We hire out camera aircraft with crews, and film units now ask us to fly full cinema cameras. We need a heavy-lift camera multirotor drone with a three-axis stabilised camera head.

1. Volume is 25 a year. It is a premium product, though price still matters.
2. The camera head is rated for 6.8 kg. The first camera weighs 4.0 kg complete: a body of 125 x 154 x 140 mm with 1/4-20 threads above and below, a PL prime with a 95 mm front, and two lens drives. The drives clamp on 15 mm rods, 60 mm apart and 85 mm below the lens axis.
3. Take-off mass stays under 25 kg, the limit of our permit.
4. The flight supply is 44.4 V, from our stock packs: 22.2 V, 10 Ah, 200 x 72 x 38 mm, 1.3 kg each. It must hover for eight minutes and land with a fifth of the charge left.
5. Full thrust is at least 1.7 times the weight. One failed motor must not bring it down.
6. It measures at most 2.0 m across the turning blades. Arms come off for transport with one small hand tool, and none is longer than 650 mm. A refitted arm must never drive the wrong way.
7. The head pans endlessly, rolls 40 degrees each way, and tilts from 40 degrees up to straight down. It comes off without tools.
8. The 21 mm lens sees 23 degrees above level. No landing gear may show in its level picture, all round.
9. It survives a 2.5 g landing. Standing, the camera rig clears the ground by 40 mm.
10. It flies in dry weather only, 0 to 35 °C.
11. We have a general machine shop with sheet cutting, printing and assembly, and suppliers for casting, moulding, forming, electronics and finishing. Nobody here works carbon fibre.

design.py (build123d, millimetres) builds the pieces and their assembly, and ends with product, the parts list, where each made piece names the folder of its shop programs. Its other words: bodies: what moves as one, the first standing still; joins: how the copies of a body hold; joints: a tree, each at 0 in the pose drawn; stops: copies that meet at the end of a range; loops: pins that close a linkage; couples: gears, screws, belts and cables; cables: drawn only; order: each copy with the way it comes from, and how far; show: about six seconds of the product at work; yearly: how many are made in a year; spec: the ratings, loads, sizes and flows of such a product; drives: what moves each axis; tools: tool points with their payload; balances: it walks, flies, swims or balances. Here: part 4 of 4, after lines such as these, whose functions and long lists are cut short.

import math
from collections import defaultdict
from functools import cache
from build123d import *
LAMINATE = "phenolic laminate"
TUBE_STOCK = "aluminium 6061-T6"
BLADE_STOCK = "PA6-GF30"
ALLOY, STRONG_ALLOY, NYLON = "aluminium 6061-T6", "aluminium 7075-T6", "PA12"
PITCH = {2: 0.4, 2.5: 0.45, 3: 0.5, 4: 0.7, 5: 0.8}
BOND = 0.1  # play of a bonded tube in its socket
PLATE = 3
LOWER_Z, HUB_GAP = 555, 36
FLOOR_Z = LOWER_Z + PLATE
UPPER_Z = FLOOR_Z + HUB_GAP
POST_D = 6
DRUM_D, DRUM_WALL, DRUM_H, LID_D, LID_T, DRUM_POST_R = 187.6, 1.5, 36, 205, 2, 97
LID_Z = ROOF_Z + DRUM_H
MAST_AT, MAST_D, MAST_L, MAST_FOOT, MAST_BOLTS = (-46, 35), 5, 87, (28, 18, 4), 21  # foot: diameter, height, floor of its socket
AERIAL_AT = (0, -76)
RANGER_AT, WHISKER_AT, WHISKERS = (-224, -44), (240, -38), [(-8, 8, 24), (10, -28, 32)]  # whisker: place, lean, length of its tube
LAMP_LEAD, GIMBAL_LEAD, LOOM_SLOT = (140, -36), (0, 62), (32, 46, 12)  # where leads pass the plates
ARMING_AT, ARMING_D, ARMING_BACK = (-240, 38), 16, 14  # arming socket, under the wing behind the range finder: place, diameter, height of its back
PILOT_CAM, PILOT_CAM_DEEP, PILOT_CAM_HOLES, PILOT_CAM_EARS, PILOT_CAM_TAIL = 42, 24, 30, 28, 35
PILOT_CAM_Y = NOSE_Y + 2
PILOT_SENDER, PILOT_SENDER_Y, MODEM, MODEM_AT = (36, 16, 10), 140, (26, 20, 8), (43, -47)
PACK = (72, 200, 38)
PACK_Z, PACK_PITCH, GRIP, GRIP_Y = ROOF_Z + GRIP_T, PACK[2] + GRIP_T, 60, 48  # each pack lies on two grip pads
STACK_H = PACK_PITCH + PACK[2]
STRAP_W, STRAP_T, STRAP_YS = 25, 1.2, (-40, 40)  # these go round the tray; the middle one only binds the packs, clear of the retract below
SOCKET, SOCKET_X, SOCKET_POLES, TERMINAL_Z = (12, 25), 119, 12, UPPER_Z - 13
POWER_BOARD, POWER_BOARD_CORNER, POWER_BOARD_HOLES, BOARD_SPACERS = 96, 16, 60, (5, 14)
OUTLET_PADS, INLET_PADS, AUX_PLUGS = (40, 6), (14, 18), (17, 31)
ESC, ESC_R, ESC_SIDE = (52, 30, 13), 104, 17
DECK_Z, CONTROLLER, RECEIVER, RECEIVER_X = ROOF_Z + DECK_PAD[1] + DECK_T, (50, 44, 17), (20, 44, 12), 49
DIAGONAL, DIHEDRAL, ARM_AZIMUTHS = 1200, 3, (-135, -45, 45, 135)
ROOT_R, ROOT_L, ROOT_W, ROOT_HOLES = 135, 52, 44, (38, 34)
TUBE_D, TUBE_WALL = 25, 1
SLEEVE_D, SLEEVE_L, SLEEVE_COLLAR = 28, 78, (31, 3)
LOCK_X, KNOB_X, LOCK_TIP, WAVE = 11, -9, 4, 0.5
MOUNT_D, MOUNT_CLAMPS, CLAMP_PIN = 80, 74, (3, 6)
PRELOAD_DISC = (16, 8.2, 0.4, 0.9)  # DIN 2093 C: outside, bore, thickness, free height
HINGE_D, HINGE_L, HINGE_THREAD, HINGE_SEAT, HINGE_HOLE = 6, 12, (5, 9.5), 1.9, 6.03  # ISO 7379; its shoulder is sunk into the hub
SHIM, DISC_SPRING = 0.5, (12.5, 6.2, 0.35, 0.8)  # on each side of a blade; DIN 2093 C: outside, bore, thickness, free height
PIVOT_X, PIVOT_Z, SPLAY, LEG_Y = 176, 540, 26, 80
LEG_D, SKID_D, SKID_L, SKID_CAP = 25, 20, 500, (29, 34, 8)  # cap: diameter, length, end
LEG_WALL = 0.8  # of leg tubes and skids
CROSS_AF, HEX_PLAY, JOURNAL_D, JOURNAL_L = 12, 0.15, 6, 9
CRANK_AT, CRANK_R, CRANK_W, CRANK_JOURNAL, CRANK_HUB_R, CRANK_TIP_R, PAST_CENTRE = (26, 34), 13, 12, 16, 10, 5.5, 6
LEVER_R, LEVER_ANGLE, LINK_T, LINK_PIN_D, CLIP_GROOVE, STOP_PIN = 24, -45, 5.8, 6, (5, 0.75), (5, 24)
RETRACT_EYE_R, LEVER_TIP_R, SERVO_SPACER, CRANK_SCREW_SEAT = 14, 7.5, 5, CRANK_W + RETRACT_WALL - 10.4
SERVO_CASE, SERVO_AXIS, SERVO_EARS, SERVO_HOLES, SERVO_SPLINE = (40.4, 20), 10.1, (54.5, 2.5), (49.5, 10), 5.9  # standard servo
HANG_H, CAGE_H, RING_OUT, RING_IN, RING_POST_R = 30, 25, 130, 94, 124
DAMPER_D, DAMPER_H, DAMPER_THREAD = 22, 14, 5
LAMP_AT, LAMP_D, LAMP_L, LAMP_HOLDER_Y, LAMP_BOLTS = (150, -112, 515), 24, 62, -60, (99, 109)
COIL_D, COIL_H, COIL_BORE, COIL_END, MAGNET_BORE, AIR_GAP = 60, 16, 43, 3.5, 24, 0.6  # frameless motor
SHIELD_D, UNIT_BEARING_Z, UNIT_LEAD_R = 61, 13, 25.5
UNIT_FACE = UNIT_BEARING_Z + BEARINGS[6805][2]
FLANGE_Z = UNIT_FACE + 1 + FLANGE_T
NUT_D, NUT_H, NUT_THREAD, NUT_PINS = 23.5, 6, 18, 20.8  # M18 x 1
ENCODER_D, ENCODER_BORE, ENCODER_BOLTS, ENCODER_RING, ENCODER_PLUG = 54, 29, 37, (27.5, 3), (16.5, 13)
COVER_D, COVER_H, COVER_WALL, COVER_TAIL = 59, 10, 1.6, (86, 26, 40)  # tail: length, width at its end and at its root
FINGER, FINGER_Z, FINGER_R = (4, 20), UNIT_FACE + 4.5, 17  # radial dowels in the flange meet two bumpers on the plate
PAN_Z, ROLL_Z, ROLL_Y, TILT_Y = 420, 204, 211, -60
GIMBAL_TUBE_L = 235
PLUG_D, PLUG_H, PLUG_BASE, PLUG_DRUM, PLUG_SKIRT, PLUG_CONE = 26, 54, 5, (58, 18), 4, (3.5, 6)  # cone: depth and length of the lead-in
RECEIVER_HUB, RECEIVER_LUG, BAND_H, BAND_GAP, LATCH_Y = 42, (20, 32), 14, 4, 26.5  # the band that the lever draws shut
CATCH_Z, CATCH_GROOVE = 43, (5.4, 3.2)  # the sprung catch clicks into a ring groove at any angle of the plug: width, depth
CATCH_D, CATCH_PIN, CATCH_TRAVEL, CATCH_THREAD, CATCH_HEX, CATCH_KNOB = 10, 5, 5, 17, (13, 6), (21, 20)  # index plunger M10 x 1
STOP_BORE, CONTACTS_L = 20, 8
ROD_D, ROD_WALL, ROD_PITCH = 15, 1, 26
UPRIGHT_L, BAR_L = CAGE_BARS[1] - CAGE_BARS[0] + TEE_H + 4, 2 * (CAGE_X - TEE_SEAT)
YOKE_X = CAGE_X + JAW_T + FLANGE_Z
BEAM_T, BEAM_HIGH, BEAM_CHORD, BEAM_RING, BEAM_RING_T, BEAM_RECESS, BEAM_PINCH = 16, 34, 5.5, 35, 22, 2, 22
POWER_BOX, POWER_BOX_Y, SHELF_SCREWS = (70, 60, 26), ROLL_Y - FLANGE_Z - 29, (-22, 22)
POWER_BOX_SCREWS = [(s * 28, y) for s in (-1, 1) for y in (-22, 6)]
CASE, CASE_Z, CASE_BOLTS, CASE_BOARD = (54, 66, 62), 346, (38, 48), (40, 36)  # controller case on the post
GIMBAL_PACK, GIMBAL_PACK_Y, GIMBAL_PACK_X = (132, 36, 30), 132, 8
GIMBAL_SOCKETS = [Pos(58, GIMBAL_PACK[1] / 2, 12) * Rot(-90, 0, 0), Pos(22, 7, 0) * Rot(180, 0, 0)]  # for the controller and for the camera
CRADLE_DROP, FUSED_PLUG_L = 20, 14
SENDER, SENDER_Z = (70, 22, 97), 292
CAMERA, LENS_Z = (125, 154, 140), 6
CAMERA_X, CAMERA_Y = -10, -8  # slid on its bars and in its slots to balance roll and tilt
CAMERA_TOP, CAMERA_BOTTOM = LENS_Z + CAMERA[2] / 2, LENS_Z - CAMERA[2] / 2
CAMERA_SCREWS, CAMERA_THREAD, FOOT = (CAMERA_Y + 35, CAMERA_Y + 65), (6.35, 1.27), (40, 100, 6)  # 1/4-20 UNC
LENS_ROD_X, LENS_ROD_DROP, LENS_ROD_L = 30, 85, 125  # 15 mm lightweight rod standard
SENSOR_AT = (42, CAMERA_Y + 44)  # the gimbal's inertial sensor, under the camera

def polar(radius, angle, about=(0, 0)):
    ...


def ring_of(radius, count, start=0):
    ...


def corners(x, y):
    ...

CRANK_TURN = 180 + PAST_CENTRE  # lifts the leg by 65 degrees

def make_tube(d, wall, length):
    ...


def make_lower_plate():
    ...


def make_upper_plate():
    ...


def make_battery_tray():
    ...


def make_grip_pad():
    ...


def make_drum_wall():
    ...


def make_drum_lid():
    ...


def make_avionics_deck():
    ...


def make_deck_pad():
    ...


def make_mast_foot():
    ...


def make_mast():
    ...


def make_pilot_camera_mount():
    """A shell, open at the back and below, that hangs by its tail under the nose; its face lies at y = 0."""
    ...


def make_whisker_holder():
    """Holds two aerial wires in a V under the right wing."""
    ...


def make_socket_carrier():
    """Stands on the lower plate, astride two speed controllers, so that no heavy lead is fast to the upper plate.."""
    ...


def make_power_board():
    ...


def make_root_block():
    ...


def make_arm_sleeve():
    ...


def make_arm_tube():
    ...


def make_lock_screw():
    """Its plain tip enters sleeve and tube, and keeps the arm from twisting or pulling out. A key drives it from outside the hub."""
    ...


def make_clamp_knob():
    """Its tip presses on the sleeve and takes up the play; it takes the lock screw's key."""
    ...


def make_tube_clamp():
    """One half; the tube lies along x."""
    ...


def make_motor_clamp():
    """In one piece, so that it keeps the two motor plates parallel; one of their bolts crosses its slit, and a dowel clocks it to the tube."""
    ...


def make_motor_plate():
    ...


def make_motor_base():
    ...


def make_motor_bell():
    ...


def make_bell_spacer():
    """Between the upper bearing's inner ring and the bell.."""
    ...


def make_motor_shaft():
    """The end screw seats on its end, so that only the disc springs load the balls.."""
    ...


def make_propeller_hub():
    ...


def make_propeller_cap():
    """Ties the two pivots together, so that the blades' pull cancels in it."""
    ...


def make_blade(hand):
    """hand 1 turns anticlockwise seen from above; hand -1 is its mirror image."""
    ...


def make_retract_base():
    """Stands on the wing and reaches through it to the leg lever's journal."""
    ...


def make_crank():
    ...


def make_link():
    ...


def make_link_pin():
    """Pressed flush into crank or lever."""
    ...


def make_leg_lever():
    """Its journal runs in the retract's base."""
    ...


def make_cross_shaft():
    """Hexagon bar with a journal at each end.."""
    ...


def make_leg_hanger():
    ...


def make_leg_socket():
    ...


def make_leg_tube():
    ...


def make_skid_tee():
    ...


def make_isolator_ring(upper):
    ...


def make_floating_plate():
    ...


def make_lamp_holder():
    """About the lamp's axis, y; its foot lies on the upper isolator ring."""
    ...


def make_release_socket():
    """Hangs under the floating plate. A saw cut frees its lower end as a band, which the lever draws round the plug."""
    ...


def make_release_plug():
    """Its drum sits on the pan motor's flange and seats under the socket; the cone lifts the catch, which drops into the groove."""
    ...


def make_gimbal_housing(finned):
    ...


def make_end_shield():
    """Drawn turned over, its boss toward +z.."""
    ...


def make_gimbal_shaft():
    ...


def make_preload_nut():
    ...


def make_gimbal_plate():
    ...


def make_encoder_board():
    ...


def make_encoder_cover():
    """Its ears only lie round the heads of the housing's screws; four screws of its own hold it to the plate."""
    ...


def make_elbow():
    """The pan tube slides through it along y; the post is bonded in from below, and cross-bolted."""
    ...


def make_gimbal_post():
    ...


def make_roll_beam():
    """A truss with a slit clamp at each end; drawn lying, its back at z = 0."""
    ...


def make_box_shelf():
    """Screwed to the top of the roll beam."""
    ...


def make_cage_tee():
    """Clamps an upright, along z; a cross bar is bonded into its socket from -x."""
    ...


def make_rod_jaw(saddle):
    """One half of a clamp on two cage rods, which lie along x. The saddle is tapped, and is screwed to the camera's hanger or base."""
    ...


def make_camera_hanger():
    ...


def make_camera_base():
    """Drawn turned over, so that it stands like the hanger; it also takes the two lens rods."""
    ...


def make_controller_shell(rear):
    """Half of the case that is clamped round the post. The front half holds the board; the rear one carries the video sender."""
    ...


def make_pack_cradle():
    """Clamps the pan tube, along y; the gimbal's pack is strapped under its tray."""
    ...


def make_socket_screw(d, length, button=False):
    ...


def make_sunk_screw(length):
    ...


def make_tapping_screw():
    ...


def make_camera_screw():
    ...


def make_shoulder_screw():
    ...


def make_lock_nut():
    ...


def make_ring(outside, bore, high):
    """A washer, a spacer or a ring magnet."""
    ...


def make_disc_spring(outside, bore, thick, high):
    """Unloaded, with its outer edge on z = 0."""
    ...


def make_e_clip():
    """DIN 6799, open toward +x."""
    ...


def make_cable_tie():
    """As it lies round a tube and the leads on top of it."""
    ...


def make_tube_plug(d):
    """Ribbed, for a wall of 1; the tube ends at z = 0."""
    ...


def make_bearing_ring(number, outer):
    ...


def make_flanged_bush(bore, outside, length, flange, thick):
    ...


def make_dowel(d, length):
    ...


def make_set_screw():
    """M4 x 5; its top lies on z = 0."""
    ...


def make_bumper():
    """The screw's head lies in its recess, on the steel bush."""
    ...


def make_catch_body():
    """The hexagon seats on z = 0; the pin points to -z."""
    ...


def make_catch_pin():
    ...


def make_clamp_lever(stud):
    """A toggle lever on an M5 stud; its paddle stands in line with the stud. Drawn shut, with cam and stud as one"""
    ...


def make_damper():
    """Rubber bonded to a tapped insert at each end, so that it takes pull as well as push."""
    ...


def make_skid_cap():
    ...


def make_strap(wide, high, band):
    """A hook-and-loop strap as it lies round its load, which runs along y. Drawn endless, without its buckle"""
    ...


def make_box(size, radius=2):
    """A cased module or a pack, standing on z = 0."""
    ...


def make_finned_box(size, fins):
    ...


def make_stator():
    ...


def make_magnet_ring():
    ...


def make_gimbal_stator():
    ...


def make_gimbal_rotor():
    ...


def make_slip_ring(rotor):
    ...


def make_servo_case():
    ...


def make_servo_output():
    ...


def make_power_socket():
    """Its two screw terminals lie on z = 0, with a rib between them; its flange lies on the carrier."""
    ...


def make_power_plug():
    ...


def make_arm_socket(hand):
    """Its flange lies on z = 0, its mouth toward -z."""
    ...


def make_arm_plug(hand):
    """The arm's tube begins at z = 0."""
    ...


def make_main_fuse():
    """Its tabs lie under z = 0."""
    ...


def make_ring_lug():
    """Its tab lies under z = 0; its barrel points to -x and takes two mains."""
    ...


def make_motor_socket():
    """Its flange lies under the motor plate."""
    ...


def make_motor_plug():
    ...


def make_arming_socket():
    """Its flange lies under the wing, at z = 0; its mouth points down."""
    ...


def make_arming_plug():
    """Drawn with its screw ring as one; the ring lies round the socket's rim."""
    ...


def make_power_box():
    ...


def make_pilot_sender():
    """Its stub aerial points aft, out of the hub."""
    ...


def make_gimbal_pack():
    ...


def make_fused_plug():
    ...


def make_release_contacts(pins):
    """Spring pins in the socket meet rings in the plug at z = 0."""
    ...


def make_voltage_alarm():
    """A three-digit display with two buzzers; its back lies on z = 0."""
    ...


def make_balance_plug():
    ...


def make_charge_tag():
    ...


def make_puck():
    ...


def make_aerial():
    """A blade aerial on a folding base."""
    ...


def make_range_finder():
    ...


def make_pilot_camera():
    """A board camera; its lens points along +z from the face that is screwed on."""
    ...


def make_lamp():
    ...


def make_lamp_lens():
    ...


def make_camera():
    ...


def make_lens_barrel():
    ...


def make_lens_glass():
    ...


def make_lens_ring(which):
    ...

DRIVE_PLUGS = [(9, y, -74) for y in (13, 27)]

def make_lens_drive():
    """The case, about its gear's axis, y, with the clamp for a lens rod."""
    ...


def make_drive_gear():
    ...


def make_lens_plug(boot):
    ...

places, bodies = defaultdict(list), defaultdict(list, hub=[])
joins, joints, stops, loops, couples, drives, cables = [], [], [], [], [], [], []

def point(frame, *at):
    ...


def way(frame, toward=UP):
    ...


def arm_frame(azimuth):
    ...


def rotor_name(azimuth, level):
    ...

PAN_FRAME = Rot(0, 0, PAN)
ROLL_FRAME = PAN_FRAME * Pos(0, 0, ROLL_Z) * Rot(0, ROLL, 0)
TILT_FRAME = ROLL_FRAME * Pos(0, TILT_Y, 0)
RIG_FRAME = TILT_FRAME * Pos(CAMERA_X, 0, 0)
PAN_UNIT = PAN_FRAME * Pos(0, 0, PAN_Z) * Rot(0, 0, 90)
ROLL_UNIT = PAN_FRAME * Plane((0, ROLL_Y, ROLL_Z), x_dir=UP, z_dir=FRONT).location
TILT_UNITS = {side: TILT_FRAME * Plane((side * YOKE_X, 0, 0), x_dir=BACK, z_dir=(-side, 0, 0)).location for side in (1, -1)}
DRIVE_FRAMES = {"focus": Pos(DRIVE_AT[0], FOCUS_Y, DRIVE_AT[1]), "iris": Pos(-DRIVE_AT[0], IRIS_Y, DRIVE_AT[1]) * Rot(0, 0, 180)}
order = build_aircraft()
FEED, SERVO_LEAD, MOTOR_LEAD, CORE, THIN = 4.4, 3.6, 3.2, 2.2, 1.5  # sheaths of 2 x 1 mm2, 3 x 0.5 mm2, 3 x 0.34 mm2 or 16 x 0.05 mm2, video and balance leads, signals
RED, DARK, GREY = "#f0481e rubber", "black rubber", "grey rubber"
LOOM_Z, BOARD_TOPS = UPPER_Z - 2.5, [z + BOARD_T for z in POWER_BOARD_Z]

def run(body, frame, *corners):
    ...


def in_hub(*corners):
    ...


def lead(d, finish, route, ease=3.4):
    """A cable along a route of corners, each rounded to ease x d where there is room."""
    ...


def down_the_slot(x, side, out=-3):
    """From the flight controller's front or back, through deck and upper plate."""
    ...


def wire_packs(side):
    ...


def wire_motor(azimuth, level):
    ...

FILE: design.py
def wire_avionics():
    z, (aux_x, aux_y), half = DECK_Z + 6, AUX_PLUGS, CONTROLLER[1] / 2
    for x, side in ((aux_x, 1), (-aux_x, 1), (aux_x, -1)):  # into and out of each regulator
        lead(MOTOR_LEAD, RED, in_hub((x, side * aux_y, BOARD_TOPS[1] + 6), (x, side * aux_y, z), (x, side * 41, z)))
        lead(SERVO_LEAD if side > 0 else FEED, RED, in_hub((1.25 * x, side * 41, z - 1), (1.25 * x, side * half, z - 1)))
    lead(THIN, DARK, in_hub((-aux_x, -aux_y, BOARD_TOPS[1] + 6), (-aux_x, -aux_y, z), (-aux_x, -half, z)))  # voltage sense
    for side in (-1, 1):
        lead(THIN, DARK, in_hub((side * (RECEIVER_X - RECEIVER[0] / 2), 0, z), (side * CONTROLLER[0] / 2, 0, z)))
        servo_end = PIVOT_X + CRANK_AT[0] + SERVO_AXIS - SERVO_CASE[0]
        lead(SERVO_LEAD, DARK, down_the_slot(side * 12, side, 2) + run("hub", Rot(0, 0, 90 - 90 * side), (70, 53, LOOM_Z - 8), (150, 50, PIVOT_Z + CRANK_AT[1] + 4), (servo_end, 50, PIVOT_Z + CRANK_AT[1] + 4)))
        (x, y), (lamp_x, lamp_y, lamp_z) = LAMP_LEAD, LAMP_AT
        lead(THIN, DARK, down_the_slot(side * 10, -1) + in_hub((side * 70, -50, LOOM_Z - 16), (side * 132, -47, FLOOR_Z + 14), (side * x, y, FLOOR_Z + 10), (side * x, y, LOWER_Z - 10), (side * lamp_x, y, lamp_z), (side * lamp_x, lamp_y + LAMP_L, lamp_z)))
    x, y = -LAMP_LEAD[0] - 1.6, LAMP_LEAD[1]
    lead(THIN, DARK, down_the_slot(-14, -1) + in_hub((-70, -47, LOOM_Z - 19), (-134, -47, FLOOR_Z + 11), (x, y, FLOOR_Z + 8), (x, y, LOWER_Z - 4), (RANGER_AT[0] + 14, RANGER_AT[1], LOWER_Z - 4)))
    lead(THIN, DARK, down_the_slot(0, -1) + in_hub((0, -120, 580), (0, -150, UPPER_Z - PILOT_CAM / 2), (0, PILOT_CAM_Y + 11.5, UPPER_Z - PILOT_CAM / 2)))
    lead(THIN, DARK, down_the_slot(2, 1) + in_hub((2, 110, 582), (2, PILOT_SENDER_Y, 578), (2, PILOT_SENDER_Y, FLOOR_Z + PILOT_SENDER[2])))
    lead(MOTOR_LEAD, DARK, down_the_slot(-12, 1, 2)[:2] + in_hub((-12, LOOM_SLOT[0] + 2, LOOM_Z - 6), (-70, 53, LOOM_Z - 8), (-150, 50, FLOOR_Z + 20), (*ARMING_AT, FLOOR_Z + 24), (*ARMING_AT, LOWER_Z + ARMING_BACK)))
    for k, (x, lean, length) in enumerate(WHISKERS):
        y, tube = -half - 7 - 3 * k, Pos(WHISKER_AT[0] + x, WHISKER_AT[1], LOWER_Z) * Rot(0, lean, 0)
        lead(THIN, DARK, in_hub((RECEIVER_X + 4 * k, -half, z), (RECEIVER_X + 4 * k, y - 1, z + 2 * k), (25, y - 1, z + 7), (14 - k * 2, y - 4 + k, z + 7), (14 - k * 2, y - 4 + k, LOOM_Z), (80, -48 - 2 * k, LOOM_Z - 8),
                                (132, -48 - 2 * k, LOOM_Z - 10), (170, WHISKER_AT[1] - 2 * k, 578 + 2 * k)) + run("hub", tube, (0, 0, 18 + 5 * k), (0, 0, -length - 6 - 26 * k)))
    lid_top, (x, y) = LID_Z + LID_T, MAST_AT
    puck = lid_top + MAST_FOOT[2] + MAST_L - 6
    lead(THIN, DARK, in_hub((x + 34, y, puck), (x + 34, y, puck - 7), (x, y + 4, puck - 14), (x, y + 4, lid_top + 30), (x, y + 18, lid_top + 12), (x, y + 18, z + 12), (-20, 40, z + 8), (-20, half, z + 8)))
    x, y = AERIAL_AT
    modem_x, modem_y = MODEM_AT
    lead(THIN, DARK, in_hub((x + 6, y, lid_top + 8), (x + 12, y, lid_top + 8), (x + 12, y, z + 4), (modem_x - 4, y + 6, z - 2), (modem_x - 4, modem_y - MODEM[1] / 2, z - 2)))
    lead(THIN, DARK, in_hub((modem_x - 10, modem_y + MODEM[1] / 2, z - 2), (modem_x - 10, -14, z - 2), (CONTROLLER[0] / 2, -14, z - 2)))
    contacts = PAN_Z + FLANGE_Z + PLUG_H
    lead(THIN, DARK, down_the_slot(0, 1)[:-1] + in_hub((*GIMBAL_LEAD, LOOM_Z), (*GIMBAL_LEAD, LOWER_Z - 18), (0, 0, LOWER_Z - 26), (0, 0, contacts + CONTACTS_L)), 6)
    lead(THIN, DARK, in_hub((0, 0, contacts - CONTACTS_L), (0, 0, PAN_Z - UNIT_FACE - NUT_H + 19.5)))

def out_of_unit(body, frame):
    """The motor's and the encoder's lead, as far as the tail of the cover."""
    z, tail = -UNIT_FACE - 4.5, COVER_TAIL[0] + 4
    return (run(body, frame, (UNIT_LEAD_R, 0, -COIL_H / 2 - COIL_END), (UNIT_LEAD_R, 0, z), (UNIT_LEAD_R + 7, 0, z), (tail, 0, z)),
            run(body, frame, (ENCODER_PLUG[0] + 3, ENCODER_PLUG[1], z + 1), (34, ENCODER_PLUG[1], z + 1), (60, 2.6, z), (tail, 2.6, z)))


def into_controller(side, slot):
    y, z = ROLL_Y - CASE[1] / 2 + 8, CASE_Z + 4 * slot
    return run("pan", PAN_FRAME, (side * (38 + abs(slot)), y, z), (side * CASE_BOARD[0] / 2, y, z))


def along_yoke(n):
    """From behind the tilt motor along the yoke's tube and the beam."""
    lie = lambda y: (*polar(TUBE_D / 2 + 2.4, 50 + 20 * n, (YOKE_X, 0)), y)
    return run("roll", ROLL_FRAME, *[(x, y, z) for x, z, y in (lie(90), lie(140 - 3 * n))], (YOKE_X - 30 - 2 * n, 168 - 3.5 * n, 23), (70, 176 - 3.5 * n, 34))


def over_roll(n):
    """The slack loop from the beam to the post."""
    return run("roll", ROLL_FRAME, (52 - n, 178, 40 + 3 * n), (50 - n, 236, 14 + 4 * n)) + run("pan", PAN_FRAME, (42 + 2 * n, 244, ROLL_Z + 84 + 3 * n))


def over_tilt(n):
    """The free loop from the camera's flank to the tie on the yoke: 270 long, of which the tilt needs 215 at its stops."""
    flank = CAMERA_X + CAMERA[0] / 2 + 3 * n
    return run("tilt", TILT_FRAME, (flank + 6, 42, -40), (flank + 10, 30, -12), (94 + 2 * n, 26, -16), (104 + 2 * n, 44, -66), (122 + 2 * n, 100 + 3 * n, -66), (124 + 2 * n, 108 + 3 * n, 25))


def wire_gimbal():
    for k, (d, start) in enumerate(zip((MOTOR_LEAD, THIN), out_of_unit("pan", PAN_UNIT))):
        x = -2.6 * k
        lead(d, DARK, start[:-1] + run("pan", PAN_FRAME, (x, 102, PAN_Z - UNIT_FACE - 4.5), (x, 108, 365), (-30 - 3 * k, 158, 364)) + into_controller(-1, 2 - k))
    stub = PAN_Z - UNIT_FACE - NUT_H - 4
    lead(THIN, DARK, run("pan", PAN_FRAME, (0, 0, stub), (0, 0, stub - 7), (3, 94, stub - 2), (3, 106, 364), (-27, 160, 364)) + into_controller(-1, 3))
    for k, (d, start) in enumerate(zip((MOTOR_LEAD, THIN), out_of_unit("pan", ROLL_UNIT))):
        y, z = ROLL_Y + UNIT_FACE + 4.5, CASE_Z - CASE[2] / 2 - 3 - 3 * k
        lead(d, DARK, start[:-1] + run("pan", PAN_FRAME, (-2.6 * k, y, z), (-36 - 3 * k, y, z)) + into_controller(-1, k - 3))
    for k, (d, start) in enumerate(zip((MOTOR_LEAD, THIN), out_of_unit("roll", TILT_UNITS[1]))):
        lead(d, DARK, start[:-1] + run("roll", TILT_UNITS[1], (118, 2.6 * k, -UNIT_FACE - 4.5)) + along_yoke(k) + over_roll(k) + into_controller(1, k - 3), 8)
    under = CAMERA_BOTTOM - 4
    lead(THIN, DARK, run("tilt", RIG_FRAME, (SENSOR_AT[0] + 10, SENSOR_AT[1], under), (CAMERA[0] / 2 + 6, SENSOR_AT[1], under)) + over_tilt(0) + along_yoke(2) + over_roll(2) + into_controller(1, -1), 12)

    pack_z, box_y, box_z = PAN_Z - CRADLE_DROP - GIMBAL_PACK[2], POWER_BOX_Y, BEAM_HIGH + PLATE + POWER_BOX[2]
    plugs = [run("pan", PAN_FRAME * Pos(GIMBAL_PACK_X, GIMBAL_PACK_Y, pack_z) * at, (0, 0, FUSED_PLUG_L), (0, 0, FUSED_PLUG_L + 12)) for at in GIMBAL_SOCKETS]
    lead(FEED, RED, plugs[0] + run("pan", PAN_FRAME, (62, ROLL_Y - 25, CASE_Z + 12)) + into_controller(1, 3)[1:], 5)
    lead(FEED, "red rubber", plugs[1] + run("pan", PAN_FRAME, (48, GIMBAL_PACK_Y + 22, pack_z - 60))
         + run("roll", ROLL_FRAME, (40, box_y - 8, box_z + 14), (-14, box_y - 40, box_z + 22), (-14, box_y - 10, box_z + 26), (-14, box_y - 10, box_z)), 8)
    flank = lambda n: run("tilt", RIG_FRAME, *[(CAMERA[0] / 2 - 12, CAMERA_Y + CAMERA[1] - 14 * n, CAMERA_BOTTOM - drop) for drop in (0, 11)], (CAMERA[0] / 2 + 6 + 3 * n, 90, CAMERA_BOTTOM - 4))
    lead(FEED, DARK, flank(1) + over_tilt(1) + along_yoke(3) + run("roll", ROLL_FRAME, (52, box_y + 8, box_z - 14), (35, box_y + 8, box_z - 14)), 6)  # camera power
    sender = lambda z: run("pan", PAN_FRAME, (SENDER[0] / 2 + 22, ROLL_Y + CASE[1] / 2 + 8, z), (SENDER[0] / 2, ROLL_Y + CASE[1] / 2 + 8, z))
    lead(CORE, GREY, flank(2) + over_tilt(2) + along_yoke(4) + over_roll(3) + sender(SENDER_Z + 30), 8)  # video
    lead(CORE, GREY, run("roll", ROLL_FRAME, (35, box_y + 20, box_z - 7)) + over_roll(4) + sender(SENDER_Z + 40), 8)  # the sender's power

    boots = {which: [at * Pos(*spot) * Pos(0, 0, -48) for spot in DRIVE_PLUGS] for which, at in DRIVE_FRAMES.items()}
    hang = lambda at, drop: run("tilt", RIG_FRAME * at, (0, 0, 0), (0, 0, -drop))
    lead(3, DARK, hang(boots["focus"][0], 11) + hang(boots["iris"][1], 11)[::-1], 4)
    lead(3, GREY, hang(boots["focus"][1], 11) + run("tilt", RIG_FRAME, (0, CAMERA_Y - 65, -150), (0, CAMERA_Y - 29, LENS_Z - 58), (0, CAMERA_Y, LENS_Z - 58)), 4)
    lead(3, DARK, hang(boots["iris"][0], 12) + run("tilt", RIG_FRAME, (-50, CAMERA_Y - 61, -150), (-52, CAMERA_Y - 29, LENS_Z - 58), (-52, CAMERA_Y, LENS_Z - 58)), 4)


for side in (-1, 1):
    wire_packs(side)
for azimuth in ARM_AZIMUTHS:
    for level in (0, 1):
        wire_motor(azimuth, level)
wire_avionics()
wire_gimbal()


def copies(piece, shape):
    return [place * shape for place in places[piece]]


if __name__ == "__main__":
    assembly = Compound(children=[
        *copies("Lower plate", make_lower_plate()),  # Lower plate
        *copies("Upper plate", make_upper_plate()),  # Upper plate
        *copies("Battery tray", make_battery_tray()),  # Battery tray
        *copies("Grip pad", make_grip_pad()),  # Grip pad
        *copies("Drum wall", make_drum_wall()),  # Drum wall
        *copies("Drum lid", make_drum_lid()),  # Drum lid
        *copies("Avionics deck", make_avionics_deck()),  # Avionics deck
        *copies("Deck pad", make_deck_pad()),  # Deck pad
        *copies("Mast foot", make_mast_foot()),  # Mast foot
        *copies("Mast", make_mast()),  # Mast
        *copies("Pilot camera mount", make_pilot_camera_mount()),  # Pilot camera mount
        *copies("Whisker holder", make_whisker_holder()),  # Whisker holder
        *copies("Power board", make_power_board()),  # Power board
        *copies("Root block", make_root_block()),  # Root block
        *copies("Arm sleeve", make_arm_sleeve()),  # Arm sleeve
        *copies("Arm tube", make_arm_tube()),  # Arm tube
        *copies("Lock screw", make_lock_screw()),  # Lock screw
        *copies("Clamp knob", make_clamp_knob()),  # Clamp knob
        *copies("Motor clamp", make_motor_clamp()),  # Motor clamp
        *copies("Tube clamp", make_tube_clamp()),  # Tube clamp
        *copies("Motor plate", make_motor_plate()),  # Motor plate
        *copies("Motor base", make_motor_base()),  # Motor base
        *copies("Motor bell", make_motor_bell()),  # Motor bell
        *copies("Bell spacer", make_bell_spacer()),  # Bell spacer
        *copies("Motor shaft", make_motor_shaft()),  # Motor shaft
        *copies("Propeller hub", make_propeller_hub()),  # Propeller hub
        *copies("Propeller cap", make_propeller_cap()),  # Propeller cap
        *copies("Left blade", make_blade(1)),  # Left blade
        *copies("Right blade", make_blade(-1)),  # Right blade
        *copies("Retract base", make_retract_base()),  # Retract base
        *copies("Crank", make_crank()),  # Crank
        *copies("Link", make_link()),  # Link
        *copies("Link pin", make_link_pin()),  # Link pin
        *copies("Leg lever", make_leg_lever()),  # Leg lever
        *copies("Cross shaft", make_cross_shaft()),  # Cross shaft
        *copies("Leg hanger", make_leg_hanger()),  # Leg hanger
        *copies("Leg socket", make_leg_socket()),  # Leg socket
        *copies("Leg tube", make_leg_tube()),  # Leg tube
        *copies("Skid tee", make_skid_tee()),  # Skid tee
        *copies("Skid", make_tube(SKID_D, LEG_WALL, SKID_L)),  # Skid
        *copies("Upper isolator ring", make_isolator_ring(True)),  # Upper isolator ring
        *copies("Lower isolator ring", make_isolator_ring(False)),  # Lower isolator ring
        *copies("Floating plate", make_floating_plate()),  # Floating plate
        *copies("Lamp holder", make_lamp_holder()),  # Lamp holder
        *copies("Release socket", make_release_socket()),  # Release socket
        *copies("Release plug", make_release_plug()),  # Release plug
        *copies("Finned housing", make_gimbal_housing(True)),  # Finned housing
        *copies("Plain housing", make_gimbal_housing(False)),  # Plain housing
        *copies("End shield", make_end_shield()),  # End shield
        *copies("Gimbal shaft", make_gimbal_shaft()),  # Gimbal shaft
        *copies("Preload nut", make_preload_nut()),  # Preload nut
        *copies("Gimbal plate", make_gimbal_plate()),  # Gimbal plate
        *copies("Encoder board", make_encoder_board()),  # Encoder board
        *copies("Encoder cover", make_encoder_cover()),  # Encoder cover
        *copies("Gimbal tube", make_tube(TUBE_D, TUBE_WALL, GIMBAL_TUBE_L)),  # Gimbal tube
        *copies("Gimbal post", make_gimbal_post()),  # Gimbal post
        *copies("Elbow", make_elbow()),  # Elbow
        *copies("Roll beam", make_roll_beam()),  # Roll beam
        *copies("Cage upright", make_tube(ROD_D, ROD_WALL, UPRIGHT_L)),  # Cage upright
        *copies("Cage bar", make_tube(ROD_D, ROD_WALL, BAR_L)),  # Cage bar
        *copies("Lens rod", make_tube(ROD_D, ROD_WALL, LENS_ROD_L)),  # Lens rod
        *copies("Cage tee", make_cage_tee()),  # Cage tee
        *copies("Rod jaw", make_rod_jaw(False)),  # Rod jaw
        *copies("Rod saddle", make_rod_jaw(True)),  # Rod saddle
        *copies("Camera hanger", make_camera_hanger()),  # Camera hanger
        *copies("Camera base", make_camera_base()),  # Camera base
        *copies("Controller front shell", make_controller_shell(False)),  # Controller front shell
        *copies("Controller rear shell", make_controller_shell(True)),  # Controller rear shell
        *copies("Pack cradle", make_pack_cradle()),  # Pack cradle
        *copies("Socket carrier", make_socket_carrier()),  # Socket carrier
        *copies("Box shelf", make_box_shelf()),  # Box shelf
        *copies("Screw M2x6", make_socket_screw(2, 6)),  # Screw M2x6
        *copies("Screw M3x8", make_socket_screw(3, 8)),  # Screw M3x8
        *copies("Screw M3x10", make_socket_screw(3, 10)),  # Screw M3x10
        *copies("Screw M3x12", make_socket_screw(3, 12)),  # Screw M3x12
        *copies("Screw M3x20", make_socket_screw(3, 20)),  # Screw M3x20
        *copies("Screw M3x30", make_socket_screw(3, 30)),  # Screw M3x30
        *copies("Screw M3x35", make_socket_screw(3, 35)),  # Screw M3x35
        *copies("Screw M3x45", make_socket_screw(3, 45)),  # Screw M3x45
        *copies("Screw M4x8", make_socket_screw(4, 8)),  # Screw M4x8
        *copies("Screw M4x10", make_socket_screw(4, 10)),  # Screw M4x10
        *copies("Screw M4x12", make_socket_screw(4, 12)),  # Screw M4x12
        *copies("Screw M4x16", make_socket_screw(4, 16)),  # Screw M4x16
        *copies("Screw M4x20", make_socket_screw(4, 20)),  # Screw M4x20
        *copies("Screw M4x25", make_socket_screw(4, 25)),  # Screw M4x25
        *copies("Button screw M3x6", make_socket_screw(3, 6, button=True)),  # Button screw M3x6
        *copies("Button screw M3x8", make_socket_screw(3, 8, button=True)),  # Button screw M3x8
        *copies("Button screw M5x8", make_socket_screw(5, 8, button=True)),  # Button screw M5x8
        *copies("Sunk screw M3x10", make_sunk_screw(10)),  # Sunk screw M3x10
        *copies("Tapping screw", make_tapping_screw()),  # Tapping screw
        *copies("Lock nut M3", make_lock_nut()),  # Lock nut M3
        *copies("Washer M5", make_ring(10, 5.3, 1)),  # Washer M5
        *copies("Wave washer M5", make_ring(10, 5.3, WAVE)),  # Wave washer M5
        *copies("Friction shim", make_ring(12, 6.4, SHIM)),  # Friction shim
        *copies("Disc spring", make_disc_spring(*DISC_SPRING)),  # Disc spring
        *copies("Stop pin", make_dowel(*STOP_PIN)),  # Stop pin
        *copies("E clip", make_e_clip()),  # E clip
        *copies("Cable tie", make_cable_tie()),  # Cable tie
        *copies("Bearing 688 outer ring", make_bearing_ring(688, True)),  # Bearing 688 outer ring
        *copies("Bearing 688 inner ring", make_bearing_ring(688, False)),  # Bearing 688 inner ring
        *copies("Bearing 6804 outer ring", make_bearing_ring(6804, True)),  # Bearing 6804 outer ring
        *copies("Bearing 6804 inner ring", make_bearing_ring(6804, False)),  # Bearing 6804 inner ring
        *copies("Bearing 6805 outer ring", make_bearing_ring(6805, True)),  # Bearing 6805 outer ring
        *copies("Bearing 6805 inner ring", make_bearing_ring(6805, False)),  # Bearing 6805 inner ring
        *copies("Camera screw", make_camera_screw()),  # Camera screw
        *copies("Blade pivot", make_shoulder_screw()),  # Blade pivot
        *copies("Set screw", make_set_screw()),  # Set screw
        *copies("Clamp pin", make_dowel(*CLAMP_PIN)),  # Clamp pin
        *copies("Stop finger", make_dowel(*FINGER)),  # Stop finger
        *copies("Stop bumper", make_bumper()),  # Stop bumper
        *copies("Preload washer", make_disc_spring(*PRELOAD_DISC)),  # Preload washer
        *copies("Servo spacer", make_ring(7, 4.3, SERVO_SPACER)),  # Servo spacer
        *copies("Drum post", make_ring(POST_D, 3, DRUM_H)),  # Drum post
        *copies("Tray post", make_ring(POST_D, 3, HUB_GAP)),  # Tray post
        *copies("Hanging post", make_ring(POST_D, 3, HANG_H)),  # Hanging post
        *copies("Ring post", make_ring(POST_D, 3, CAGE_H)),  # Ring post
        *copies("Short board spacer", make_ring(7, 3.2, BOARD_SPACERS[0])),  # Short board spacer
        *copies("Long board spacer", make_ring(7, 3.2, BOARD_SPACERS[1])),  # Long board spacer
        *copies("Pivot bush", make_flanged_bush(JOURNAL_D, JOURNAL_D + 4, 10, 14, 2)),  # Pivot bush
        *copies("Retract bush", make_flanged_bush(CRANK_JOURNAL + 0.03, CRANK_JOURNAL + 2, 17, 24, 1)),  # Retract bush
        *copies("Tube plug", make_tube_plug(TUBE_D)),  # Tube plug
        *copies("Rod plug", make_tube_plug(ROD_D)),  # Rod plug
        *copies("Mouth bush", make_flanged_bush(TUBE_D - 3.6, TUBE_D - 1.96, 4, TUBE_D, 1)),  # Mouth bush
        *copies("Lead bush", make_flanged_bush(3.8, 5.04, 4, 7, 1)),  # Lead bush
        *copies("Clamp lever", make_clamp_lever(16)),  # Clamp lever
        *copies("Latch lever", make_clamp_lever(RECEIVER_LUG[0])),  # Latch lever
        *copies("Catch body", make_catch_body()),  # Catch body
        *copies("Catch pin", make_catch_pin()),  # Catch pin
        *copies("Damper", make_damper()),  # Damper
        *copies("Front skid cap", make_skid_cap()),  # Front skid cap
        *copies("Rear skid cap", make_skid_cap()),  # Rear skid cap
        *copies("Pack strap", make_strap(PACK[0], PACK_Z + STACK_H - UPPER_Z, STRAP_W)),  # Pack strap
        *copies("Pack band", make_strap(PACK[0], STACK_H, STRAP_W)),  # Pack band
        *copies("Gimbal strap", make_strap(GIMBAL_PACK[1], GIMBAL_PACK[2] + 3, 20)),  # Gimbal strap
        *copies("Motor stator", make_stator()),  # Motor stator
        *copies("Magnet ring", make_magnet_ring()),  # Magnet ring
        *copies("Gimbal stator", make_gimbal_stator()),  # Gimbal stator
        *copies("Gimbal rotor", make_gimbal_rotor()),  # Gimbal rotor
        *copies("Encoder magnet", make_ring(ENCODER_RING[0], NUT_D + BOND, ENCODER_RING[1])),  # Encoder magnet
        *copies("Slip ring case", make_slip_ring(False)),  # Slip ring case
        *copies("Slip ring rotor", make_slip_ring(True)),  # Slip ring rotor
        *copies("Servo case", make_servo_case()),  # Servo case
        *copies("Servo output", make_servo_output()),  # Servo output
        *copies("Flight pack", make_box(PACK, 4)),  # Flight pack
        *copies("Voltage alarm", make_voltage_alarm()),  # Voltage alarm
        *copies("Balance plug", make_balance_plug()),  # Balance plug
        *copies("Charge tag", make_charge_tag()),  # Charge tag
        *copies("Power socket", make_power_socket()),  # Power socket
        *copies("Power plug", make_power_plug()),  # Power plug
        *copies("Arming socket", make_arming_socket()),  # Arming socket
        *copies("Arming plug", make_arming_plug()),  # Arming plug
        *copies("Main fuse", make_main_fuse()),  # Main fuse
        *copies("Ring lug", make_ring_lug()),  # Ring lug
        *copies("Motor socket", make_motor_socket()),  # Motor socket
        *copies("Motor plug", make_motor_plug()),  # Motor plug
        *copies("Arm socket", make_arm_socket(1)),  # Arm socket
        *copies("Arm socket B", make_arm_socket(-1)),  # Arm socket B
        *copies("Arm plug", make_arm_plug(1)),  # Arm plug
        *copies("Arm plug B", make_arm_plug(-1)),  # Arm plug B
        *copies("Release pins", make_release_contacts(True)),  # Release pins
        *copies("Release rings", make_release_contacts(False)),  # Release rings
        *copies("Fused plug", make_fused_plug()),  # Fused plug
        *copies("Speed controller", make_finned_box(ESC, 6)),  # Speed controller
        *copies("Flight controller", make_box(CONTROLLER)),  # Flight controller
        *copies("Radio receiver", make_box(RECEIVER)),  # Radio receiver
        *copies("Telemetry modem", make_box(MODEM, 1)),  # Telemetry modem
        *copies("Pilot video sender", make_pilot_sender()),  # Pilot video sender
        *copies("Regulator 5 V", make_finned_box((36, 18, 10), 4)),  # Regulator 5 V
        *copies("Regulator 7.4 V", make_finned_box((50, 18, 12), 4)),  # Regulator 7.4 V
        *copies("Satellite puck", make_puck()),  # Satellite puck
        *copies("Aerial", make_aerial()),  # Aerial
        *copies("Range finder", make_range_finder()),  # Range finder
        *copies("Pilot camera", make_pilot_camera()),  # Pilot camera
        *copies("Lamp", make_lamp()),  # Lamp
        *copies("Lamp lens", make_lamp_lens()),  # Lamp lens
        *copies("Gimbal controller", make_box((*CASE_BOARD, 10), 1)),  # Gimbal controller
        *copies("Inertial sensor", make_box((20, 24, 8), 1)),  # Inertial sensor
        *copies("Gimbal pack", make_gimbal_pack()),  # Gimbal pack
        *copies("Video sender", make_finned_box((SENDER[2], SENDER[0], SENDER[1]), 13)),  # Video sender
        *copies("Camera power box", make_power_box()),  # Camera power box
        *copies("Camera", make_camera()),  # Camera
        *copies("Lens barrel", make_lens_barrel()),  # Lens barrel
        *copies("Lens glass", make_lens_glass()),  # Lens glass
        *copies("Focus ring", make_lens_ring("focus")),  # Focus ring
        *copies("Iris ring", make_lens_ring("iris")),  # Iris ring
        *copies("Lens drive case", make_lens_drive()),  # Lens drive case
        *copies("Lens drive gear", make_drive_gear()),  # Lens drive gear
        *copies("Lens plug", make_lens_plug(False)),  # Lens plug
        *copies("Red boot", make_lens_plug(True)),  # Red boot
        *copies("Grey boot", make_lens_plug(True)),  # Grey boot
    ])


# ---------------------------------------------------------------- the product

BLACK, CARBON, CARBON_TUBE = "black anodised", "#1e1f21 plastic", "#26282a anodised"
FLIGHT_MOTOR = "frameless outrunner motor 6215, 165 KV, 24 slots, 28 poles, 48 V, 28 A, 45 A peak"
GIMBAL_MOTOR = "frameless torque motor 60 x 16, bore 24, 0.8 N m, 2.3 N m peak"
SERVO = "hobby servo standard 65 g, digital, 270 deg, 3.2 N m"
SLIP_RING = "capsule slip ring 12.4 x 19.5, 12 ways of 2 A"
CATCH = "index plunger M10x1, pin 5, travel 5, no rest position"
ALARM = "pack voltage alarm with balance plug, 2 to 8 cells"
SPOTLIGHT = "LED spotlight 7.4 V 3 W"
LENS = "cine prime lens 21 mm, PL mount, 95 mm front"
LENS_DRIVE = "geared lens servo motor with encoder and rod clamp, 14.4 V, 0.5 N m peak"
LENS_PLUG = "keyed push-pull plug, 4 pins, with boot"


def made(material, finish, **more):
    return {"material": material, "finish": finish, **more}


def standard(name):
    return {"bought": name, "finish": "stainless steel"}


def bought(name, material, finish, grams, **more):
    return {"bought": name, "material": material, "finish": finish, "grams": grams, **more}


def thread(male, d, start, end, pitch=None):
    return {"male": male, "d": d, "pitch": pitch or PITCH[d], "from": list(start), "to": list(end)}


def post(length, finish):
    return bought(f"aluminium round spacer M3 x {length}, threaded, outside 6", "aluminium", finish, round(0.06 * length, 1), threads=[thread(False, 3, (0, 0, 0), (0, 0, length))])


root_threads = [thread(False, d, *(point(Rot(0, -DIHEDRAL, 0), x, side * y, 0) for y in (ROOT_W / 2, SLEEVE_D / 2))) for x, d in ((LOCK_X, 5), (KNOB_X, 4)) for side in (-1, 1)]
camera_threads = [thread(False, CAMERA_THREAD[0], (0, y, z), (0, y, z + inward), CAMERA_THREAD[1]) for y in CAMERA_SCREWS for z, inward in ((CAMERA_TOP, -8), (CAMERA_BOTTOM, 8))]
pieces = {
    "Lower plate": made(LAMINATE, CARBON),
    "Upper plate": made(LAMINATE, CARBON),
    "Battery tray": made(LAMINATE, CARBON),
    "Grip pad": made("rubber", "black rubber"),
    "Drum wall": made(NYLON, "black paint"),
    "Drum lid": made(LAMINATE, CARBON),
    "Avionics deck": made(LAMINATE, CARBON),
    "Deck pad": made("foam", "dark grey foam"),
    "Mast foot": made(ALLOY, BLACK),
    "Mast": made(STRONG_ALLOY, BLACK),
    "Pilot camera mount": made(NYLON, "grey plastic"),
    "Whisker holder": made(NYLON, "black plastic"),
    "Power board": made("FR4", "green"),
    "Root block": made(ALLOY, BLACK, threads=root_threads),
    "Arm sleeve": made(ALLOY, BLACK),
    "Arm tube": made(TUBE_STOCK, CARBON_TUBE),
    "Lock screw": made("stainless steel 303", "stainless steel", threads=[thread(True, 5, (0, 0, -2), (0, 0, -8.1))]),
    "Clamp knob": made(STRONG_ALLOY, "red anodised", threads=[thread(True, 4, (0, 0, 0), (0, 0, 9))]),
    "Motor clamp": made(ALLOY, BLACK),
    "Tube clamp": made(ALLOY, BLACK),
    "Motor plate": made(ALLOY, BLACK),
    "Motor base": made(ALLOY, BLACK),
    "Motor bell": made(ALLOY, BLACK),
    "Bell spacer": made("stainless steel 303", "stainless steel"),
    "Motor shaft": made("stainless steel 420", "stainless steel"),
    "Propeller hub": made(STRONG_ALLOY, BLACK),
    "Propeller cap": made(STRONG_ALLOY, BLACK),
    "Left blade": made(BLADE_STOCK, "#2c333d plastic"),
    "Right blade": made(BLADE_STOCK, "#2c333d plastic"),
    "Retract base": made(ALLOY, BLACK),
    "Crank": made(STRONG_ALLOY, BLACK),
    "Link": made(STRONG_ALLOY, BLACK),
    "Link pin": made("stainless steel 420", "stainless steel"),
    "Leg lever": made(STRONG_ALLOY, BLACK),
    "Cross shaft": made(STRONG_ALLOY, BLACK),
    "Leg hanger": made(ALLOY, BLACK),
    "Leg socket": made(ALLOY, BLACK),
    "Leg tube": made(TUBE_STOCK, CARBON_TUBE),
    "Skid tee": made(NYLON, "black plastic"),
    "Skid": made(TUBE_STOCK, CARBON_TUBE),
    "Upper isolator ring": made(LAMINATE, CARBON),
    "Lower isolator ring": made(LAMINATE, CARBON),
    "Floating plate": made(LAMINATE, CARBON),
    "Lamp holder": made(NYLON, "black plastic"),
    "Release socket": made(ALLOY, BLACK, threads=[thread(False, CATCH_D, (0, RECEIVER_LUG[1], CATCH_Z), (0, PLUG_D / 2, CATCH_Z), 1)]),
    "Release plug": made(STRONG_ALLOY, BLACK),
    "Finned housing": made(ALLOY, BLACK),
    "Plain housing": made(ALLOY, BLACK),
    "End shield": made(ALLOY, BLACK),
    "Gimbal shaft": made(STRONG_ALLOY, BLACK, threads=[thread(True, NUT_THREAD, (0, 0, -UNIT_FACE - NUT_H), (0, 0, -UNIT_FACE - 1.5), 1)]),
    "Preload nut": made("brass C360", "brass", threads=[thread(False, NUT_THREAD, (0, 0, 0), (0, 0, NUT_H), 1)]),
    "Gimbal plate": made(ALLOY, BLACK),
    "Encoder board": made("FR4", "green"),
    "Encoder cover": made(NYLON, "black plastic"),
    "Gimbal tube": made(TUBE_STOCK, CARBON_TUBE),
    "Gimbal post": made(TUBE_STOCK, CARBON_TUBE),
    "Elbow": made(ALLOY, BLACK),
    "Roll beam": made(ALLOY, BLACK),
    "Cage upright": made(TUBE_STOCK, CARBON_TUBE),
    "Cage bar": made(TUBE_STOCK, CARBON_TUBE),
    "Lens rod": made(TUBE_STOCK, CARBON_TUBE),
    "Cage tee": made(ALLOY, BLACK),
    "Rod jaw": made(ALLOY, BLACK),
    "Rod saddle": made(ALLOY, BLACK),
    "Camera hanger": made(ALLOY, BLACK),
    "Camera base": made(ALLOY, BLACK),
    "Controller front shell": made(NYLON, "black plastic"),
    "Controller rear shell": made(NYLON, "black plastic"),
    "Pack cradle": made(NYLON, "black plastic"),
    "Socket carrier": made(NYLON, "black plastic"),
    "Box shelf": made(LAMINATE, CARBON),
    "Screw M2x6": standard("ISO4762 M2x6"),
    "Screw M3x8": standard("ISO4762 M3x8"),
    "Screw M3x10": standard("ISO4762 M3x10"),
    "Screw M3x12": standard("ISO4762 M3x12"),
    "Screw M3x20": standard("ISO4762 M3x20"),
    "Screw M3x30": standard("ISO4762 M3x30"),
    "Screw M3x35": standard("ISO4762 M3x35"),
    "Screw M3x45": standard("ISO4762 M3x45"),
    "Screw M4x8": standard("ISO4762 M4x8"),
    "Screw M4x10": standard("ISO4762 M4x10"),
    "Screw M4x12": standard("ISO4762 M4x12"),
    "Screw M4x16": standard("ISO4762 M4x16"),
    "Screw M4x20": standard("ISO4762 M4x20"),
    "Screw M4x25": standard("ISO4762 M4x25"),
    "Button screw M3x6": standard("ISO7380 M3x6"),
    "Button screw M3x8": standard("ISO7380 M3x8"),
    "Button screw M5x8": standard("ISO7380 M5x8"),
    "Sunk screw M3x10": standard("ISO10642 M3x10"),
    "Tapping screw": standard("TAPPING 2.9x9.5"),
    "Lock nut M3": standard("ISO10511 M3"),
    "Washer M5": standard("ISO7089 M5"),
    "Wave washer M5": {"bought": "DIN137 M5"},
    "Friction shim": bought("shim washer 6.4 x 12 x 0.5, acetal", "acetal (POM)", "black plastic", 0.06),
    "Disc spring": bought("disc spring DIN 2093 C, 12.5 x 6.2 x 0.35, 151 N", "spring steel 51CrV4", "phosphated, dark grey", 0.25, flexible=True),
    "Stop pin": {"bought": "ISO2338 5x24"},
    "E clip": {"bought": "DIN6799 5"},
    "Cable tie": bought("cable tie 3.6 x 140, nylon, 180 N", "pa66", "black plastic", 0.7, flexible=True),
    "Bearing 688 outer ring": {"bought": "BEARING 688"},
    "Bearing 688 inner ring": {"bought": "BEARING 688"},
    "Bearing 6804 outer ring": {"bought": "BEARING 6804"},
    "Bearing 6804 inner ring": {"bought": "BEARING 6804"},
    "Bearing 6805 outer ring": {"bought": "BEARING 6805"},
    "Bearing 6805 inner ring": {"bought": "BEARING 6805"},
    "Camera screw": bought("camera screw 1/4-20 x 1/2 inch", "stainless steel", "stainless steel", 5, threads=[thread(True, CAMERA_THREAD[0], (0, 0, 0), (0, 0, -12.7), CAMERA_THREAD[1])]),
    "Blade pivot": bought("shoulder screw 6 x 12, M5, ISO 7379, 12.9", "alloy steel 12.9", "blackened steel", 6.4, threads=[thread(True, 5, (0, 0, -2.4), (0, 0, -HINGE_THREAD[1]))]),
    "Set screw": standard("ISO4026 M4x5"),
    "Clamp pin": {"bought": "ISO2338 3x6"},
    "Stop finger": bought("hardened dowel pin ISO 8734 4 x 20", "hardened steel", "steel", 2),
    "Stop bumper": bought("screw-on rubber bumper 10 x 7 with steel bush, for M3", "rubber EPDM on a steel bush", "black rubber", 1),
    "Preload washer": bought("disc spring DIN 2093 C, 16 x 8.2 x 0.4, 154 N", "spring steel 51CrV4", "phosphated, dark grey", 0.47, flexible=True),
    "Servo spacer": bought("aluminium spacer sleeve M4 x 5, outside 7", "aluminium", "plain aluminium", 0.3),
    "Drum post": post(DRUM_H, "dark grey anodised"),
    "Tray post": post(HUB_GAP, "red anodised"),
    "Hanging post": post(HANG_H, BLACK),
    "Ring post": post(CAGE_H, BLACK),
    "Short board spacer": bought("nylon spacer sleeve M3 x 5", "PA6", "white plastic", 0.2),
    "Long board spacer": bought("nylon spacer sleeve M3 x 14", "PA6", "white plastic", 0.5),
    "Pivot bush": bought("flanged sintered bush 6 x 10 x 10, flange 14 x 2", "sintered bronze SINT-A50, oil-soaked", "bronze, brass-coloured", 4.2),
    "Retract bush": bought("flanged composite bush 16 x 18 x 17, flange 24", "mild steel strip with sintered bronze and PTFE lining", "tin-plated steel", 8.3),
    "Tube plug": bought("ribbed tube end plug for tube dia. 25 x 1", "LDPE", "black plastic", 1.2),
    "Rod plug": bought("ribbed tube end plug for tube dia. 15 x 1", "LDPE", "black plastic", 0.5),
    "Mouth bush": bought("open cable bushing for tube dia. 25 x 1, nylon", "PA6", "black plastic", 0.5),
    "Lead bush": bought("open cable bushing for a 5 mm hole, nylon", "PA6", "black plastic", 0.1),
    "Clamp lever": bought("toggle clamping lever M5 x 16", "aluminium, steel stud", BLACK, 10, threads=[thread(True, 5, (0, 0, 0), (0, 0, -16))]),
    "Latch lever": bought("toggle clamping lever M5 x 20", "aluminium, steel stud", BLACK, 11, threads=[thread(True, 5, (0, 0, 0), (0, 0, -RECEIVER_LUG[0]))]),
    "Catch body": bought(CATCH, "zinc steel", "zinc steel", 10, threads=[thread(True, CATCH_D, (0, 0, -1), (0, 0, -CATCH_THREAD), 1)]),
    "Catch pin": bought(CATCH, "steel pin, blackened, with a pa6 knob", "black", 10),
    "Damper": bought("bonded vibration mount 22 x 14, two tapped holes M3, 50 N push or pull", "silicone rubber on steel inserts", "#e0404a rubber", 8,
                     threads=[thread(False, 3, (0, 0, z), (0, 0, z + inward * DAMPER_THREAD)) for z, inward in ((0, 1), (DAMPER_H, -1))]),
    "Front skid cap": bought("rubber ferrule for 20 mm tube, grey", "rubber EPDM", "dark grey rubber", 14),
    "Rear skid cap": bought("rubber ferrule for 20 mm tube, red", "rubber EPDM", "#f0481e rubber", 14),
    "Pack strap": bought("hook-and-loop battery strap 25 x 400", "fabric webbing", "dark grey fabric", 9, flexible=True),
    "Pack band": bought("hook-and-loop battery strap 25 x 400", "fabric webbing", "dark grey fabric", 9, flexible=True),
    "Gimbal strap": bought("hook-and-loop battery strap 20 x 200", "fabric webbing", "dark grey fabric", 4, flexible=True),
    "Motor stator": bought(FLIGHT_MOTOR, "copper on silicon steel", "copper", 190),
    "Magnet ring": bought(FLIGHT_MOTOR, "steel ring with neodymium magnets", "nickel", 66),
    "Gimbal stator": bought(GIMBAL_MOTOR, "copper on silicon steel", "copper", 175),
    "Gimbal rotor": bought(GIMBAL_MOTOR, "neodymium magnets on a steel and aluminium hub", "nickel", 95),
    "Encoder magnet": bought("ring magnet 27.5 x 23.6 x 3, magnetised across", "neodymium magnet", "nickel", 3.5),
    "Slip ring case": bought(SLIP_RING, "plastic, gold contacts", "black plastic", 7),
    "Slip ring rotor": bought(SLIP_RING, "plastic, gold contacts", "black plastic", 1),
    "Servo case": bought(SERVO, "pa6, glass-filled", "black plastic", 63.8),
    "Servo output": bought(SERVO, "brass", "brass", 1.2, threads=[thread(False, 3, (0, 0, 15.4), (0, 0, 10.6))]),

    "Flight pack": bought("lithium-polymer pack 6S 22.2 V 10 Ah 25C, with balance lead", "pouch cells in shrink film", "#45484b plastic", 1300),
    "Voltage alarm": bought(ALARM, "circuit board", "grey plastic", 9),
    "Balance plug": bought(ALARM, "PA6", "white plastic", 3),
    "Charge tag": bought("stick-on charge state slider", "ABS", "#6fd68a plastic", 1),
    "Power socket": bought("anti-spark panel socket, 2 poles with M5 terminals, 150 A, 250 A peak", "PA6, gilt brass", "#262a55 plastic", 16,
                           threads=[thread(False, 5, (x, y, 0), (x, y, 8)) for x, y in ring_of(SOCKET_POLES / 2, 2, 90)]),
    "Power plug": bought("keyed plug, 2 poles, 150 A, 250 A peak", "PA6, gilt brass", "#262a55 plastic", 11),
    "Arming socket": bought("round panel socket M16, 19 poles", "PA6, gilt brass", "black plastic", 9),
    "Arming plug": bought("round plug M16 with screw ring, 19 poles, 16 of them bridged in pairs", "PA6, gilt brass", "red plastic", 15),
    "Main fuse": bought("bolt-down MIDI fuse 125 A 58 V, M5", "PA6, tinned copper", "black plastic", 5),
    "Ring lug": bought("crimp ring lug 10 mm2, M5, with shrink sleeve", "tinned copper", "tin", 3),
    "Motor socket": bought("keyed panel socket, 3 poles of 60 A", "PA6, gilt brass", "black plastic", 4),
    "Motor plug": bought("keyed plug, 3 poles of 60 A", "PA6, gilt brass", "black plastic", 3.5),
    "Arm socket": bought("blind-mate flange socket, 6 poles of 60 A, coding A", "PA6, gilt brass", "black plastic", 12),
    "Arm socket B": bought("blind-mate flange socket, 6 poles of 60 A, coding B", "PA6, gilt brass", "black plastic", 12),
    "Arm plug": bought("blind-mate plug insert, 6 poles of 60 A, coding A", "PA6, gilt brass", "black plastic", 11),
    "Arm plug B": bought("blind-mate plug insert, 6 poles of 60 A, coding B", "PA6, gilt brass", "black plastic", 11),
    "Release pins": bought("spring-pin connector, 4 poles of 2 A", "PA6, gilt brass", "black plastic", 3),
    "Release rings": bought("contact ring target, 4 poles of 2 A", "PA6, gilt brass", "black plastic", 1.5),
    "Fused plug": bought("keyed plug, 2 poles, with a slow 10 A fuse", "PA6, gilt brass", "red plastic", 4),
    "Speed controller": bought("brushless speed controller 12S 80 A, on a heat spreader", "aluminium, circuit board", BLACK, 55),
    "Flight controller": bought("flight controller 5 V with gyros, accelerometers, barometer and video overlay", "circuit board in a case", "#d8641e plastic", 60),
    "Radio receiver": bought("radio receiver 2.4 GHz, 18 channels, 5 V", "circuit board in a case", "black plastic", 16),
    "Telemetry modem": bought("telemetry radio modem 868 MHz, 5 V", "circuit board in a case", "black plastic", 10),
    "Pilot video sender": bought("video transmitter 5.8 GHz, 5 V 2 W, with stub aerial", "aluminium, circuit board", "black plastic", 14),
    "Regulator 5 V": bought("step-down regulator 60 V to 5 V 5 A, fused", "aluminium, circuit board", "plain aluminium", 18),
    "Regulator 7.4 V": bought("step-down regulator 60 V to 7.4 V 12 A, fused", "aluminium, circuit board", "plain aluminium", 30),
    "Satellite puck": bought("satellite receiver with compass, 5 V", "circuit board in a case", "#25272a plastic", 45),
    "Aerial": bought("telemetry aerial on a folding base", "aluminium, plastic", "dark grey plastic", 12, threads=[thread(False, 3, (0, 0, 0), (0, 0, 8))]),
    "Range finder": bought("laser range finder 5 V", "circuit board in a case", "black plastic", 14, threads=[thread(False, 3, (0, 0, 0), (0, 0, -7))]),
    "Pilot camera": bought("board camera 36 x 36 with lens, 5 V", "circuit board, glass", "black plastic", 18, threads=[thread(False, 2, (x, y, 0), (x, y, -5)) for x, y in corners(PILOT_CAM_HOLES, PILOT_CAM_HOLES)]),
    "Lamp": bought(SPOTLIGHT, "aluminium", BLACK, 28),
    "Lamp lens": bought(SPOTLIGHT, "acrylic", "white plastic", 1),
    "Gimbal controller": bought("three-axis gimbal controller 22.2 V, three drivers of 16 A peak", "circuit board", "green", 30),
    "Inertial sensor": bought("inertial sensor module 5 V", "circuit board in a case", "black plastic", 6),
    "Gimbal pack": bought("lithium-polymer pack 6S 22.2 V 2.2 Ah, two sockets, with protection and thermistor", "pouch cells in shrink film", "#2a1f9c plastic", 320),
    "Video sender": bought("wireless HD video transmitter 7 to 28 V 7 W", "aluminium, circuit board", "plain aluminium", 170),
    "Camera power box": bought("camera power regulator 22.2 V to 14.4 V 8 A, fused", "aluminium, circuit board", "#2b262b paint", 110,
                               threads=[thread(False, 3, (x, y, 0), (x, y, 7)) for x, y in POWER_BOX_SCREWS]),
    "Camera": bought("digital cinema camera, PL mount with its clamp ring, 14.4 V 65 W", "carbon and titanium housing", "#2e3032 plastic", 2300, threads=camera_threads),
    "Lens barrel": bought(LENS, "aluminium, glass", BLACK, 1020),
    "Lens glass": bought(LENS, "glass", "clear", 60),
    "Focus ring": bought(LENS, "aluminium", BLACK, 110),
    "Iris ring": bought(LENS, "aluminium", BLACK, 90),
    "Lens drive case": bought(LENS_DRIVE, "aluminium", "dark grey anodised", 165),
    "Lens drive gear": bought(LENS_DRIVE, "aluminium", "dark grey anodised", 12),
    "Lens plug": bought(LENS_PLUG, "brass", "chrome", 7),
    "Red boot": bought(LENS_PLUG, "TPU", "#f0481e plastic", 1),
    "Grey boot": bought(LENS_PLUG, "TPU", "light grey plastic", 1),
}
for name, piece in pieces.items():
    if "bought" not in piece:
        piece["folder"] = name.lower().replace(" ", "_")


def spin(turns):
    """All eight rotors, each in its own sense; the lower motors hang upside down."""
    return {rotor_name(azimuth, level): 360 * turns * (-1) ** k for k, azimuth in enumerate(ARM_AZIMUTHS) for level in (0, 1)}


product = {
    "name": "Heavy-lift coaxial camera octocopter",
    "yearly": 25,
    "pieces": pieces,
    "bodies": dict(bodies),
    # "glue" is epoxy on tubes, stators, magnets and inserts, but foam tape under modules that lie flat, alarms, tags and pads, so that they come off again
    # "press" is a true press fit on bearings, bushes and pins, but contact springs in plugs, and ribs or rubber in tube ends and caps
    "joins": joins,
    "joints": sorted(joints, key=lambda joint: ["hub", "pan", "roll", "tilt", joint["on"]].index(joint["on"])),
    "stops": stops,
    "loops": loops,
    "couples": couples,
    "drives": drives,
    "tools": [{"on": "Camera base-1", "at": point(TILT_FRAME, 0, 0, 0), "payload_kg": 6.8}],  # the gimbal's rating, of which the drawn camera, lens and drives already take 4
    "balances": True,
    "cables": cables,
    "order": order,
    "show": [
        {"move": spin(2), "seconds": 1, "steady": True},
        {"move": {**spin(6), "left crank": CRANK_TURN, "right crank": CRANK_TURN}, "seconds": 1.5, "steady": True},
        {"move": {**spin(10), "pan": 135, "tilt": 60, "focus gear": 300}, "seconds": 1.5, "steady": True},
        {"move": {**spin(13), "pan": 45, "roll": 25, "tilt": -20, "iris gear": 100}, "seconds": 1, "steady": True},
        {"move": {**spin(16), "pan": 0, "roll": 0, "tilt": 0, "focus gear": 0, "iris gear": 0}, "seconds": 1, "steady": True},
        {"move": {**spin(18), "left crank": 0, "right crank": 0}, "seconds": 1, "steady": True},
    ],
    "spec": {
        "grams": 21700,
        "volts": 44.4,
        "loads": [{"on": "Motor plate-1", "newtons": 120, "way": way(arm_frame(ARM_AZIMUTHS[0]))}],  # full thrust of one pair of rotors
    },
}
